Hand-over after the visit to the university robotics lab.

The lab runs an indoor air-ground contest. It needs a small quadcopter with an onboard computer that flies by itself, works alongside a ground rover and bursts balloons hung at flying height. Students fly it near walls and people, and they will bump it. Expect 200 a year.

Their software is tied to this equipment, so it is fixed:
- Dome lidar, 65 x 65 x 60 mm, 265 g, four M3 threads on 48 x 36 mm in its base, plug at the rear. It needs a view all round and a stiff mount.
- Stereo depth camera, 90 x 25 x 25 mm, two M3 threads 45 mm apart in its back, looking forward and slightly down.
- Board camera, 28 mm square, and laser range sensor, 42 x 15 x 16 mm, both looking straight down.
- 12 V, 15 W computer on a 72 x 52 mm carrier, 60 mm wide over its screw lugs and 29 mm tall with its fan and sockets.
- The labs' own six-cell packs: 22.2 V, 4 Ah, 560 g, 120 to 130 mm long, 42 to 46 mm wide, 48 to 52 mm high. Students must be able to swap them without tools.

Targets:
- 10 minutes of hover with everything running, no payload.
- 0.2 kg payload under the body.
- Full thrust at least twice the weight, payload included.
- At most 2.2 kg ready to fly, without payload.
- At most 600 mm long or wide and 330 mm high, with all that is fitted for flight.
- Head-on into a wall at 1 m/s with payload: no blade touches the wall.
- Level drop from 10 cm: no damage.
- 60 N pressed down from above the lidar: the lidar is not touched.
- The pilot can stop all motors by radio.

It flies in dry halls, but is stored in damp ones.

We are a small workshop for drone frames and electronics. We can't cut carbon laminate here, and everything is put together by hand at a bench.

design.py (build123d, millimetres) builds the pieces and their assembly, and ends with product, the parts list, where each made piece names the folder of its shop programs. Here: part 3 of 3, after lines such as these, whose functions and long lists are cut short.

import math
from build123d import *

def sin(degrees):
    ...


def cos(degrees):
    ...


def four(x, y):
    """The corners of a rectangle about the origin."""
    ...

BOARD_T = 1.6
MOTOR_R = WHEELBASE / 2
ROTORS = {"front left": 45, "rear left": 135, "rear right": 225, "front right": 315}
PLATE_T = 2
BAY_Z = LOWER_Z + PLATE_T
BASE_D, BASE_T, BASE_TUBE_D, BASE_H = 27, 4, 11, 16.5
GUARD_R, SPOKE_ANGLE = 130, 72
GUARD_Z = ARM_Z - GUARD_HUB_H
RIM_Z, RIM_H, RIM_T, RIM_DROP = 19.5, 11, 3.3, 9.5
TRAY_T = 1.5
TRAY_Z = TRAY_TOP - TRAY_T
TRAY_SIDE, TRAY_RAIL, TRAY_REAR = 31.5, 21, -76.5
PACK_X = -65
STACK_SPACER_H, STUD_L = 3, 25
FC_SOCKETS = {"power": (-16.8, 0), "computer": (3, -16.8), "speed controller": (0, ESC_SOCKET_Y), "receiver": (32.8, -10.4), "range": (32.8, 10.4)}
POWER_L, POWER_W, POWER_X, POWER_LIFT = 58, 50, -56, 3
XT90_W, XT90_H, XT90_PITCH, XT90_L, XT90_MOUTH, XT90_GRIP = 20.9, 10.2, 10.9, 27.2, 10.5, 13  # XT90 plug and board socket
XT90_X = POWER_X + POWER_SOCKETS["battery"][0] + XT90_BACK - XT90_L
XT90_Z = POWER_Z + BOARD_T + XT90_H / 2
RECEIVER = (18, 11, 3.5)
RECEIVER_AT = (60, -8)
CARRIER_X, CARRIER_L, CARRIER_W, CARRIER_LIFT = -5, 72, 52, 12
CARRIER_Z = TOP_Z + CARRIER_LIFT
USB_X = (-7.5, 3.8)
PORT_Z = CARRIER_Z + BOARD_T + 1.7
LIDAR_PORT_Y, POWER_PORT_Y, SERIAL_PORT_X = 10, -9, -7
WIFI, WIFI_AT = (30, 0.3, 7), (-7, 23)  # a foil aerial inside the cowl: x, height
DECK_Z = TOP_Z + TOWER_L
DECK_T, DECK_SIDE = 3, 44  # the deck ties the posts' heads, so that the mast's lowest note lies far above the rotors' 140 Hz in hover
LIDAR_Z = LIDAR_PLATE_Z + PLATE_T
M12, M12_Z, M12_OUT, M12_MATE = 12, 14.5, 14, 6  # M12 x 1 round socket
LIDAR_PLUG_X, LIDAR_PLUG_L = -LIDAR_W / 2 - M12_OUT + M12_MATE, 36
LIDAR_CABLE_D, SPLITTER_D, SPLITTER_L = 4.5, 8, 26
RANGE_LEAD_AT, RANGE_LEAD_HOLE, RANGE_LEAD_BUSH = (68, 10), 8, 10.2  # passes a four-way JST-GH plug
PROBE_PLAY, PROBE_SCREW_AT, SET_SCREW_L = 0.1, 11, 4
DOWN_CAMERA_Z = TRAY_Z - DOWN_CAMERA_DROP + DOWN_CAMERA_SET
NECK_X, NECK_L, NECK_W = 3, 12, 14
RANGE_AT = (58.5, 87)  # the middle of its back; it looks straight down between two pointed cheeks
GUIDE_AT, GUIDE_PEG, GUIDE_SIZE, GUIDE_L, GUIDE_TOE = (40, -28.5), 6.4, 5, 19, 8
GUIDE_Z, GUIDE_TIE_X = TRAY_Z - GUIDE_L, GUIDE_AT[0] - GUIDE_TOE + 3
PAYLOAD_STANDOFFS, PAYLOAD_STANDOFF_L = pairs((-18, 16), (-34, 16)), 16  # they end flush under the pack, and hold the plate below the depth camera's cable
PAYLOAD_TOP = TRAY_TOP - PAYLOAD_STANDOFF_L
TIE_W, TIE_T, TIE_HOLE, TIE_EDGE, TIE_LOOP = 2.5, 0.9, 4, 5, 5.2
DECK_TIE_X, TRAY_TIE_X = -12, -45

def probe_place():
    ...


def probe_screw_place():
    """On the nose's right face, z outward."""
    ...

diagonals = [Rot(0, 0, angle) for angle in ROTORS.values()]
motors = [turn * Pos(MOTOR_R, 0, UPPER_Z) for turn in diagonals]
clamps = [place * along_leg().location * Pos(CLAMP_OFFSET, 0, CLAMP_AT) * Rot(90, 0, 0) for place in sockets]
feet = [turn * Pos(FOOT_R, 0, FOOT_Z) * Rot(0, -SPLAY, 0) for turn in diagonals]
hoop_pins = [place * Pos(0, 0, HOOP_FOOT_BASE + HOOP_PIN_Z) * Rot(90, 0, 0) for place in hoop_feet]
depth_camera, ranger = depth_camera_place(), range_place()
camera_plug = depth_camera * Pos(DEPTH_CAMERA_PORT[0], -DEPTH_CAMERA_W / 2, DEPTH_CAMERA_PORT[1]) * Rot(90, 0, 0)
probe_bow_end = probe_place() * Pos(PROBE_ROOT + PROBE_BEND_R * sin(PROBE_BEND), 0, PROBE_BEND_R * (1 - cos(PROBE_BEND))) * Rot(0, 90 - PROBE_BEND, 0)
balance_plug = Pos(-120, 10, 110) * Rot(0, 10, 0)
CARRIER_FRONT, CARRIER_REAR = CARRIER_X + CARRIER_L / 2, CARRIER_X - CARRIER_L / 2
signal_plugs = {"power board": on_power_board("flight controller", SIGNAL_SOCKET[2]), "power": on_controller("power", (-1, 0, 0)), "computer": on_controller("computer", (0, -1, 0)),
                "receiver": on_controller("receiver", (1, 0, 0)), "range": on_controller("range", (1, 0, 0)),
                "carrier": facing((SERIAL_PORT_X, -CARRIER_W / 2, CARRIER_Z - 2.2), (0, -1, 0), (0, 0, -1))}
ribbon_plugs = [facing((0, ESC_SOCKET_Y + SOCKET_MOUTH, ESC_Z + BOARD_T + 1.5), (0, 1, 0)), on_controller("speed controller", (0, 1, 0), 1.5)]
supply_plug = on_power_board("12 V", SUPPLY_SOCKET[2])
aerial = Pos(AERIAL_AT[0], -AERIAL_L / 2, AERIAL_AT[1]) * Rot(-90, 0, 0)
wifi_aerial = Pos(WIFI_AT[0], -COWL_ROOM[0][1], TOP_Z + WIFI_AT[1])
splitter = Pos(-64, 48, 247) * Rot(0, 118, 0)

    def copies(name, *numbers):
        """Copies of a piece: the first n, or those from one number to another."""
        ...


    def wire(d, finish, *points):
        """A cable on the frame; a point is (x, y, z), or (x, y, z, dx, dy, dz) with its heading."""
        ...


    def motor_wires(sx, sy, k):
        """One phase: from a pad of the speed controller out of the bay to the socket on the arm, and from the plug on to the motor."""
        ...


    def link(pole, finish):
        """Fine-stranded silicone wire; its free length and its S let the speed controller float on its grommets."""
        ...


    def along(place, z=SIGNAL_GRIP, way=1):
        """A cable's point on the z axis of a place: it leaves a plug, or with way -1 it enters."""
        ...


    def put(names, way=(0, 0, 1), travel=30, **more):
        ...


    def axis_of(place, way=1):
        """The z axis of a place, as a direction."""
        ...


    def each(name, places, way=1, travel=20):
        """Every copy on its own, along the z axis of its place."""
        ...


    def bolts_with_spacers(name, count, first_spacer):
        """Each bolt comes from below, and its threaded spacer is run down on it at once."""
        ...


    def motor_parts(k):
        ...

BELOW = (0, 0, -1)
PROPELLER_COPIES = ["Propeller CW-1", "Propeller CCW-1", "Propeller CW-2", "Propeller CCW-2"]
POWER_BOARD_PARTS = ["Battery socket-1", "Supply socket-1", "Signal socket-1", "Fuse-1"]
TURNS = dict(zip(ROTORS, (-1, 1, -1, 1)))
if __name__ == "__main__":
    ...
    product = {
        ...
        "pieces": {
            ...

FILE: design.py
            **{name: {"bought": size, "finish": finish} for size, finish, names in [
                ("ISO7380 M3x6", "blackened steel", ["Computer screw", "Lidar screw", "Bracket screw", "Depth camera screw", "Board screw"]),
                ("ISO7380 M3x6", "zinc steel", ["Hoop foot screw"]),
                ("ISO7380 M3x8", "blackened steel", ["Post screw", "Tower screw"]),
                ("ISO7380 M3x16", "blackened steel", ["Lidar plate bolt"]),
                ("ISO7380 M3x20", "blackened steel", ["Arm bolt"]),
                (f"STUD M3x{STUD_L}", "zinc steel", ["Stack screw"]),
                (f"STANDOFF M3x{PLATE_T + POWER_LIFT}", "zinc steel", ["Board standoff"]),
                (f"STANDOFF M3x{PAYLOAD_STANDOFF_L}", "zinc steel", ["Payload standoff"]),
                ("ISO10642 M3x10", "blackened steel", ["Socket screw", "Payload screw"]),
                ("ISO4762 M2x12", "zinc steel", ["Clamp screw", "Hoop screw"]),
                (f"ISO4026 M3x{SET_SCREW_L}", "blackened steel", ["Probe screw"]),
                ("TAPPING 2.2x6.5", "blackened steel", ["Down camera screw", "Range sensor screw"]),
                ("TAPPING 2.9x9.5", "blackened steel", ["Guard screw"]),
                ("ISO7089 M3", "zinc steel", ["Foot washer"]),
                ("ISO10511 M2", "zinc steel", ["Clamp nut", "Hoop nut"]),
                ("ISO10511 M3", "zinc steel", ["Arm nut", "Lidar plate nut", "Stack nut"]),
                ("ISO7040 M5", "zinc steel", ["Propeller nut"]),
                ("INSERT M3x4", "brass", ["Socket insert", "Hoop foot insert", "Bracket insert"]),
            ] for name in names},
        },
        "bodies": {
            "frame": ["Lower plate-1"],
            **{f"{name} rotor": [f"Motor rotor magnets-{k}", f"Motor bell-{k}", f"Motor shaft-{k}", PROPELLER_COPIES[k - 1], f"Propeller nut-{k}"] for k, name in enumerate(ROTORS, 1)},
        },
        "joins": [
            # The knurled inserts are melted in with heat, not pressed cold
            *[[f"Socket insert-{k}", f"Leg socket-{(k + 1) // 2}", "press"] for k in range(1, 9)],
            *[[f"Hoop foot insert-{k}", f"Hoop foot-{k}", "press"] for k in range(1, 5)],
            *[[name, "Camera bracket-1", "press"] for name in copies("Bracket insert", 4)],
            *[[f"Screw sleeve-{k}", f"Guard-{(k + 3) // 4}", "press"] for k in range(1, 17)],
            *[[name, "Range hanger-1", "press"] for name in copies("Screw sleeve", 17, 18)],
            *[[name, "Camera hanger-1", "press"] for name in copies("Screw sleeve", 19, 20)],
            *[[name, "Lower plate-1", "press"] for name in copies("Stack screw", 4) + copies("Board standoff", 4)],
            *[[name, "Battery tray-1", "press"] for name in copies("Payload standoff", 4)],
            ["Receiver aerial-1", "Camera bracket-1", "press"],
            *[[f"Leg-{k}", f"Leg socket-{k}", "clamp"] for k in range(1, 5)],
            *[[f"Foot-{k}", f"Leg-{k}", "press"] for k in range(1, 5)],
            *[[f"Arm cable tie-{k}", f"{name}-{k}", "tie"] for k in range(1, 5) for name in ("Arm", "Motor socket")],
            ["Guide cable tie-1", "Range hanger-1", "tie"],
            ["Edge cable tie-1", "Deck-1", "tie"],
            ["Tray cable tie-1", "Battery tray-1", "tie"],
            # The strap runs through both plates and closes on itself by hook and loop
            ["Battery strap-1", "Battery tray-1", "tie"],
            ["Battery strap-1", "Lower plate-1", "tie"],
            # Pad, cushions, insulator and foil aerial are self-adhesive, and the receiver sits on double-sided tape
            ["Battery pad-1", "Battery tray-1", "glue"],
            *[[name, "Lower plate-1", "glue"] for name in (*copies("Battery cushion", 2), "Board insulator-1", "Receiver-1")],
            ["Wi-Fi aerial-1", "Cowl-1", "glue"],
            # The sleeves are slid on loose and shrunk with heat
            *[[f"Post sleeve-{k}", f"Battery post-{k}", "press"] for k in range(1, 7)],
            ["Probe sleeve-1", "Probe-1", "press"],
            *[[name, "Power board-1", "solder"] for name in POWER_BOARD_PARTS],
            # Plugs hold by their sprung contacts and latches, and pull out by hand
            ["Battery plug-1", "Battery socket-1", "press"],
            *[[f"Motor plug-{k}", f"Motor socket-{k}", "press"] for k in range(1, 5)],
            ["Angled USB plug-1", "Depth camera-1", "press"],
            *[[name, "Computer carrier-1", "press"] for name in (*copies("USB plug", 2), "Network plug-1", "Power plug-1")],
        ],
        "joints": [{"name": f"{name} rotor", "type": "hinge", "on": "frame", "moves": f"{name} rotor", "at": list((place * Pos(0, 0, BASE_H / 2)).position), "axis": [0, 0, 1]}
                   for name, place in zip(ROTORS, motors)],
        # Direct drive. Hover takes 8,000 rpm and 0.07 N m. The flight controller limits the throttle to 14,000 rpm:
        # 0.22 N m and 25 A a motor, 14 N a rotor, three times the weight in all.
        "drives": [{"joint": f"{name} rotor", "by": [f"Motor stator-{k}", f"Motor rotor magnets-{k}"], "rated": 0.15, "peak": 0.25, "speed": 14000 * 6}
                   for k, name in enumerate(ROTORS, 1)],
        "tools": [{"on": "Payload plate-1", "at": [-36, 0, PAYLOAD_TOP - PLATE_T], "payload_kg": 0.2}],
        "balances": True,

        # Rails
        #   22.2 V, 19 A in hover, 77 A at the throttle limit, 87 A at the drives' peak for a second or two:
        #     battery, 12 AWG leads, XT90 with anti-spark resistor, 100 A fuse and planes of the power board, 12 AWG links, speed controller.
        #   12 V, 3 A: converter and fuse on the power board, red and black pair, computer; its carrier feeds the lidar.
        #   5 V, 1 A: converter on the power board, four-way lead with the battery's voltage signal, flight controller; on the bench, its USB socket.
        #   5 V from the computer's USB ports: both cameras. 3.3 V: regulator on the flight controller.
        # Each motor: one 45 A bridge of the speed controller, three 18 AWG wires and an MR30 plug on its arm. No brakes; speed is read from the back EMF.
        # Flight controller: ribbon to the speed controller (four throttles out, current in), four-way serial leads to computer, receiver and range sensor; buzzer on board.
        # Computer: lidar by Ethernet, cameras by USB, ground station by Wi-Fi; the fan plugs into the carrier.
        # Stop: the radio's kill switch, through aerial and receiver, disarms all four bridges; the XT90 is the hard disconnect.
        # The fuse blows only on a short. The pack has no cut-out, since that would drop the aircraft; the flight controller lands it on low volts.
        "cables": [
            *[phase for sx, sy in four(1, 1) for k in range(3) for phase in motor_wires(sx, sy, k)],
            wire(4, "#c8281e rubber", (PACK_X, -14, 102, -1, 0, 0.9), (-86, -9, 118), (-108, -1, 127), (-124, 4, 150, 0, 0, 1), (XT90_X - XT90_GRIP, XT90_PITCH / 2, XT90_Z, 1, 0, 0)),
            wire(4, "black rubber", (PACK_X, -12, 114, -1, 0, 0.7), (-84, -10, 125), (-106, -7, 130), (-124, -5, 150, 0, 0, 1), (XT90_X - XT90_GRIP, -XT90_PITCH / 2, XT90_Z, 1, 0, 0)),
            wire(4, "black rubber", (PACK_X, 15, 126, -1, 0, 0), (-98, 15, 128), along(balance_plug, 0, -1)),
            link("plus", "#c8281e rubber"), link("minus", "black rubber"),
            *[wire(1.5, finish, along(supply_plug * Pos(0, -dx, 0)), (-63 + dx / 2, -15 + dx, 177), (CARRIER_REAR - 5, POWER_PORT_Y + dx, CARRIER_Z - 2.2, 1, 0, 0))
              for dx, finish in ((-1.25, "#c8281e rubber"), (1.25, "black rubber"))],
            wire(2, "black rubber", along(signal_plugs["power board"]), (-60, 15, 175.5, 1, -0.5, 0.1), (-40, 5, 172.5), along(signal_plugs["power"], way=-1)),
            wire(0.9, "white plastic", along(ribbon_plugs[0]), (0, 25.3, 165.4, 0, 0, 1), along(ribbon_plugs[1], way=-1)),
            wire(1.6, "#c8281e rubber", along(signal_plugs["computer"]), (3, -28.5, 171.3, 0, -1, 0), (-2, -34, 173.5, -1, 0, 0.45), along(signal_plugs["carrier"], way=-1)),
            wire(1.8, "black rubber", (RECEIVER_AT[0] - 7.5, RECEIVER_AT[1], BAY_Z + RECEIVER[2] - 1, 0, 0, 1), along(signal_plugs["receiver"], way=-1)),
            wire(1.1, "black rubber", (RECEIVER_AT[0] + 6, RECEIVER_AT[1], BAY_Z + RECEIVER[2], 1, -0.5, 0), (82, -23, 155), (91, -37, 146.5, 1, -0.3, -0.5), along(aerial, 0)),
            wire(1.1, "black rubber", (*(wifi_aerial * Pos(0, WIFI[1], 0)).position, 1, 0.6, -0.2), (3, -28, 184), (8, 1.5 - CARRIER_W / 2, CARRIER_Z + BOARD_T, 0.5, 0.3, -1)),
            wire(2.4, "black rubber", (RANGE_AT[0] + 5, RANGE_LEAD_AT[1], RANGE_AT[1], 0, 0, 1), (*RANGE_LEAD_AT, 106, 0, 0, 1), (*RANGE_LEAD_AT, 157, 0, 0, 1),
                 (54, FC_SOCKETS["range"][1], 171.3, -1, 0, 0), along(signal_plugs["range"], way=-1)),
            wire(LIDAR_CABLE_D, "black rubber", (LIDAR_PLUG_X - LIDAR_PLUG_L, 0, LIDAR_Z + M12_Z, -1, 0, 0), (-92, 15, 236.5, -0.05, 1, 0.55), (-83, 39, 250, 1, 1.1, 0.15), along(splitter, 0)),
            wire(LIDAR_CABLE_D, "black rubber", along(splitter, SPLITTER_L), (DECK_TIE_X, DECK_SIDE + TIE_LOOP / 2, DECK_Z + DECK_T / 2, 1, 0, -0.2), (16, 43, 190),
                 (CARRIER_FRONT + 3.5, 22, PORT_Z, 0, -1, 0), (CARRIER_FRONT + 3.5, LIDAR_PORT_Y + 7, PORT_Z, 0, -1, 0)),
            wire(3.6, "black rubber", (*(camera_plug * Pos(-5, -3, 4)).position, -0.8, 0, -0.6), (60, -42, 79), (GUIDE_TIE_X + 2, GUIDE_AT[1] - GUIDE_SIZE, GUIDE_Z, -1, 0, 0), (0, -30, 82), (-44, -18, 88.5),
                 (-62, 14, 90, 0, 1, 0), (TRAY_TIE_X, TRAY_SIDE + TIE_LOOP / 2, TRAY_Z + TRAY_T / 2, 1, 0.1, 0.4), (-14, 46, 122), (USB_X[0], 60, 163, 0, 0, 1), (USB_X[0], CARRIER_W / 2 + 16, PORT_Z, 0, -1, 0)),
            wire(3, "black rubber", (NECK_X, 0, DOWN_CAMERA_Z + 4, 0, 0, 1), (NECK_X, 15, 87, 0, 1, 0), (NECK_X, 27, 87, 0, 1, 0), (USB_X[1], 44, 104), (USB_X[1], 58, 165, 0, 0, 1),
                 (USB_X[1], CARRIER_W / 2 + 16, PORT_Z, 0, -1, 0)),
        ],

        "order": [
            put("Lower plate-1"), put(copies("Stack screw", 4) + copies("Board standoff", 4), BELOW),
            put(copies("Battery post", 6), BELOW), put(copies("Post screw", 6)), put(copies("Post sleeve", 6), BELOW, 60),
            {"group": "nose", "steps": [
                put("Camera bracket-1"), put(copies("Bracket insert", 3)), put("Bracket insert-4", axis_of(probe_screw_place())),
                put(["Depth camera-1", "Depth camera window-1"], axis_of(depth_camera * Rot(0, 90, 0))),
                put(copies("Depth camera screw", 2), axis_of(depth_camera * Rot(0, -90, 0)))]},
            put("@nose", BELOW), put(copies("Bracket screw", 3)), put("Receiver-1"), put("Receiver aerial-1", (0, -1, 0), 40),
            put("Board insulator-1"), put(copies("Battery cushion", 2), BELOW),
            # The two links and the four motor sockets' leads are soldered on the bench, before either board goes in.
            {"group": "power", "steps": [put("Power board-1"), put(POWER_BOARD_PARTS)]},
            {"group": "speed controller", "steps": [put("Speed controller-1"), put(copies("Grommet", 4))]},
            put("@power"), put("@speed controller"), put(copies("Board screw", 4)), put(copies("Board spacer", 4)), put("Ribbon plug-1", (0, 1, 0), 6),

            *bolts_with_spacers("Arm bolt", 8, 1), put(copies("Arm", 4)),
            {"group": "upper plate", "steps": [
                put("Upper plate-1"), put(copies("Tower post", 2) + copies("Computer post", 4)),
                put(copies("Tower screw", 2) + copies("Computer screw", 4), BELOW)]},
            put("@upper plate"), put(copies("Arm nut", 6) + copies("Tower post", 3, 4)),
            {"group": "flight controller", "steps": [put("Flight controller-1"), put(copies("Grommet", 5, 8))]},
            put("@flight controller"), put(copies("Stack nut", 4)),
            put("Ribbon plug-2", (0, 1, 0), 6), put("Supply plug-1", travel=10), *each("Signal plug", list(signal_plugs.values())[:5], travel=6),

            *[step for k in range(1, 5) for step in (
                {"group": f"socket {k}", "steps": [put(f"Leg socket-{k}"), put(copies("Socket insert", 2 * k - 1, 2 * k))]},
                {"group": f"guard {k}", "steps": [put(f"Guard-{k}"), put(copies("Screw sleeve", 4 * k - 3, 4 * k))]},
                put(f"@socket {k}", BELOW), put(copies("Socket screw", 2 * k - 1, 2 * k)),
                put(motor_parts(k)), put(f"@guard {k}", axis_of(diagonals[k - 1] * Rot(0, 90, 0)), 40), put(copies("Motor screw", 4 * k - 3, 4 * k), BELOW))],
            put(copies("Motor socket", 4)), {"put": copies("Arm cable tie", 4), "in_place": "tied"},
            *[put(f"Motor plug-{k}", axis_of(turn * Rot(0, 90, 0)), 8) for k, turn in enumerate(diagonals, 1)],
            put(copies("Guard screw", 4), BELOW),

            put([f"Computer {part}-1" for part in ("carrier", "module", "heat sink", "fan")], travel=45), put(copies("Computer screw", 5, 8), travel=45),
            put("Signal plug-6", (0, -1, 0), 6),
            {"group": "cowl", "steps": [put("Cowl-1"), put("Wi-Fi aerial-1", (0, 1, 0), 10)]}, put("@cowl", travel=45),
            put(copies("USB plug", 2), (0, 1, 0)), put("Network plug-1", (1, 0, 0), 15), put("Power plug-1", (-1, 0, 0), 15),
            {"group": "deck", "steps": [put("Deck-1"), *bolts_with_spacers("Lidar plate bolt", 4, 9)]},
            put("@deck"), put(copies("Tower screw", 3, 6)),
            {"group": "lidar", "steps": [
                put("Lidar plate-1"), put(["Lidar body-1", "Lidar mirror head-1", "Lidar window-1"]), put(copies("Lidar screw", 4), BELOW),
                *[step for k in range(1, 5) for step in (
                    {"group": f"hoop foot {k}", "steps": [put(f"Hoop foot-{k}"), put(f"Hoop foot insert-{k}", BELOW)]}, put(f"@hoop foot {k}"))],
                put(copies("Hoop foot screw", 4), BELOW), put("Lower hoop-1", travel=70), put("Upper hoop-1", travel=75),
                *each("Hoop screw", hoop_pins, travel=12), *each("Hoop nut", hoop_pins, -1, 6)]},
            put("@lidar"), put(copies("Lidar plate nut", 4)),
            put("Lidar plug-1", (-1, 0, 0)), put("Lidar cable splitter-1"),

            {"group": "tray", "steps": [put("Battery tray-1"), put(copies("Payload standoff", 4)), put("Battery pad-1")]},
            put("@tray", BELOW), put(copies("Post screw", 7, 8), BELOW),
            {"group": "down camera", "steps": [put("Camera hanger-1"), put(copies("Screw sleeve", 19, 20)), put("Down camera-1", BELOW), put(copies("Down camera screw", 4), BELOW)]},
            {"group": "range sensor", "steps": [put("Range hanger-1"), put(copies("Screw sleeve", 17, 18)), put("Range sensor-1", BELOW), put(copies("Range sensor screw", 2), BELOW)]},
            put("@down camera", BELOW), put("@range sensor", BELOW), put(copies("Hanger screw", 4), BELOW),
            put("Payload plate-1", BELOW), put(copies("Payload screw", 4), BELOW),
            put("Angled USB plug-1", (0, -1, 0), 15), {"put": ["Guide cable tie-1", "Edge cable tie-1", "Tray cable tie-1"], "in_place": "tied"},

            *each("Clamp screw", clamps, travel=12), *each("Clamp nut", clamps, -1, 6), *each("Leg", feet, -1, 30),
            *[step for k, place in enumerate(feet, 1) for step in (
                {"group": f"foot {k}", "steps": [put(f"Foot-{k}"), put(f"Foot washer-{k}", axis_of(place), 20)]}, put(f"@foot {k}", axis_of(place, -1), 20))],
            put("Probe-1", axis_of(probe_place() * Rot(0, 90, 0))), put("Probe screw-1", axis_of(probe_screw_place()), 10), put("Probe sleeve-1", axis_of(probe_bow_end), 45),
            put("Battery-1", (-1, 0, 0), 135), {"put": ["Battery strap-1"], "in_place": "threaded"},
            put("Balance plug-1", BELOW), put("Battery plug-1", (-1, 0, 0), 15),
            put(PROPELLER_COPIES), put(copies("Propeller nut", 4)),
        ],

        "show": [
            {"move": {f"{name} rotor": turn * 360 for name, turn in TURNS.items()}, "seconds": 1.5},
            {"move": {f"{name} rotor": turn * 2520 for name, turn in TURNS.items()}, "seconds": 2.5, "steady": True},
            {"move": {f"{name} rotor": turn * 4320 + 360 for name, turn in TURNS.items()}, "seconds": 2, "steady": True},
        ],
        # Loads: one rotor's full thrust, pack and payload at four times their weight, a knock on the cage,
        # a foot's share of a level drop from 10 cm, and a guard's share of meeting a wall head-on at 1 m/s.
        "spec": {"grams": 1700, "volts": 22.2, "watts": 380, "run_hours": 0.17,
                 "loads": [{"on": "Motor base-1", "newtons": 14, "way": [0, 0, 1]}, {"on": "Battery tray-1", "newtons": 30, "way": [0, 0, -1]},
                           {"on": "Upper hoop-1", "newtons": 60, "way": [0, 0, -1]}, {"on": "Foot-1", "newtons": 90, "way": [0, 0, 1]},
                           {"on": "Guard-1", "newtons": 56, "way": [-1, 0, 0], "at": [MOTOR_R * cos(45) + GUARD_R, MOTOR_R * sin(45), GUARD_Z + RIM_Z + RIM_H / 2]}]},
    }
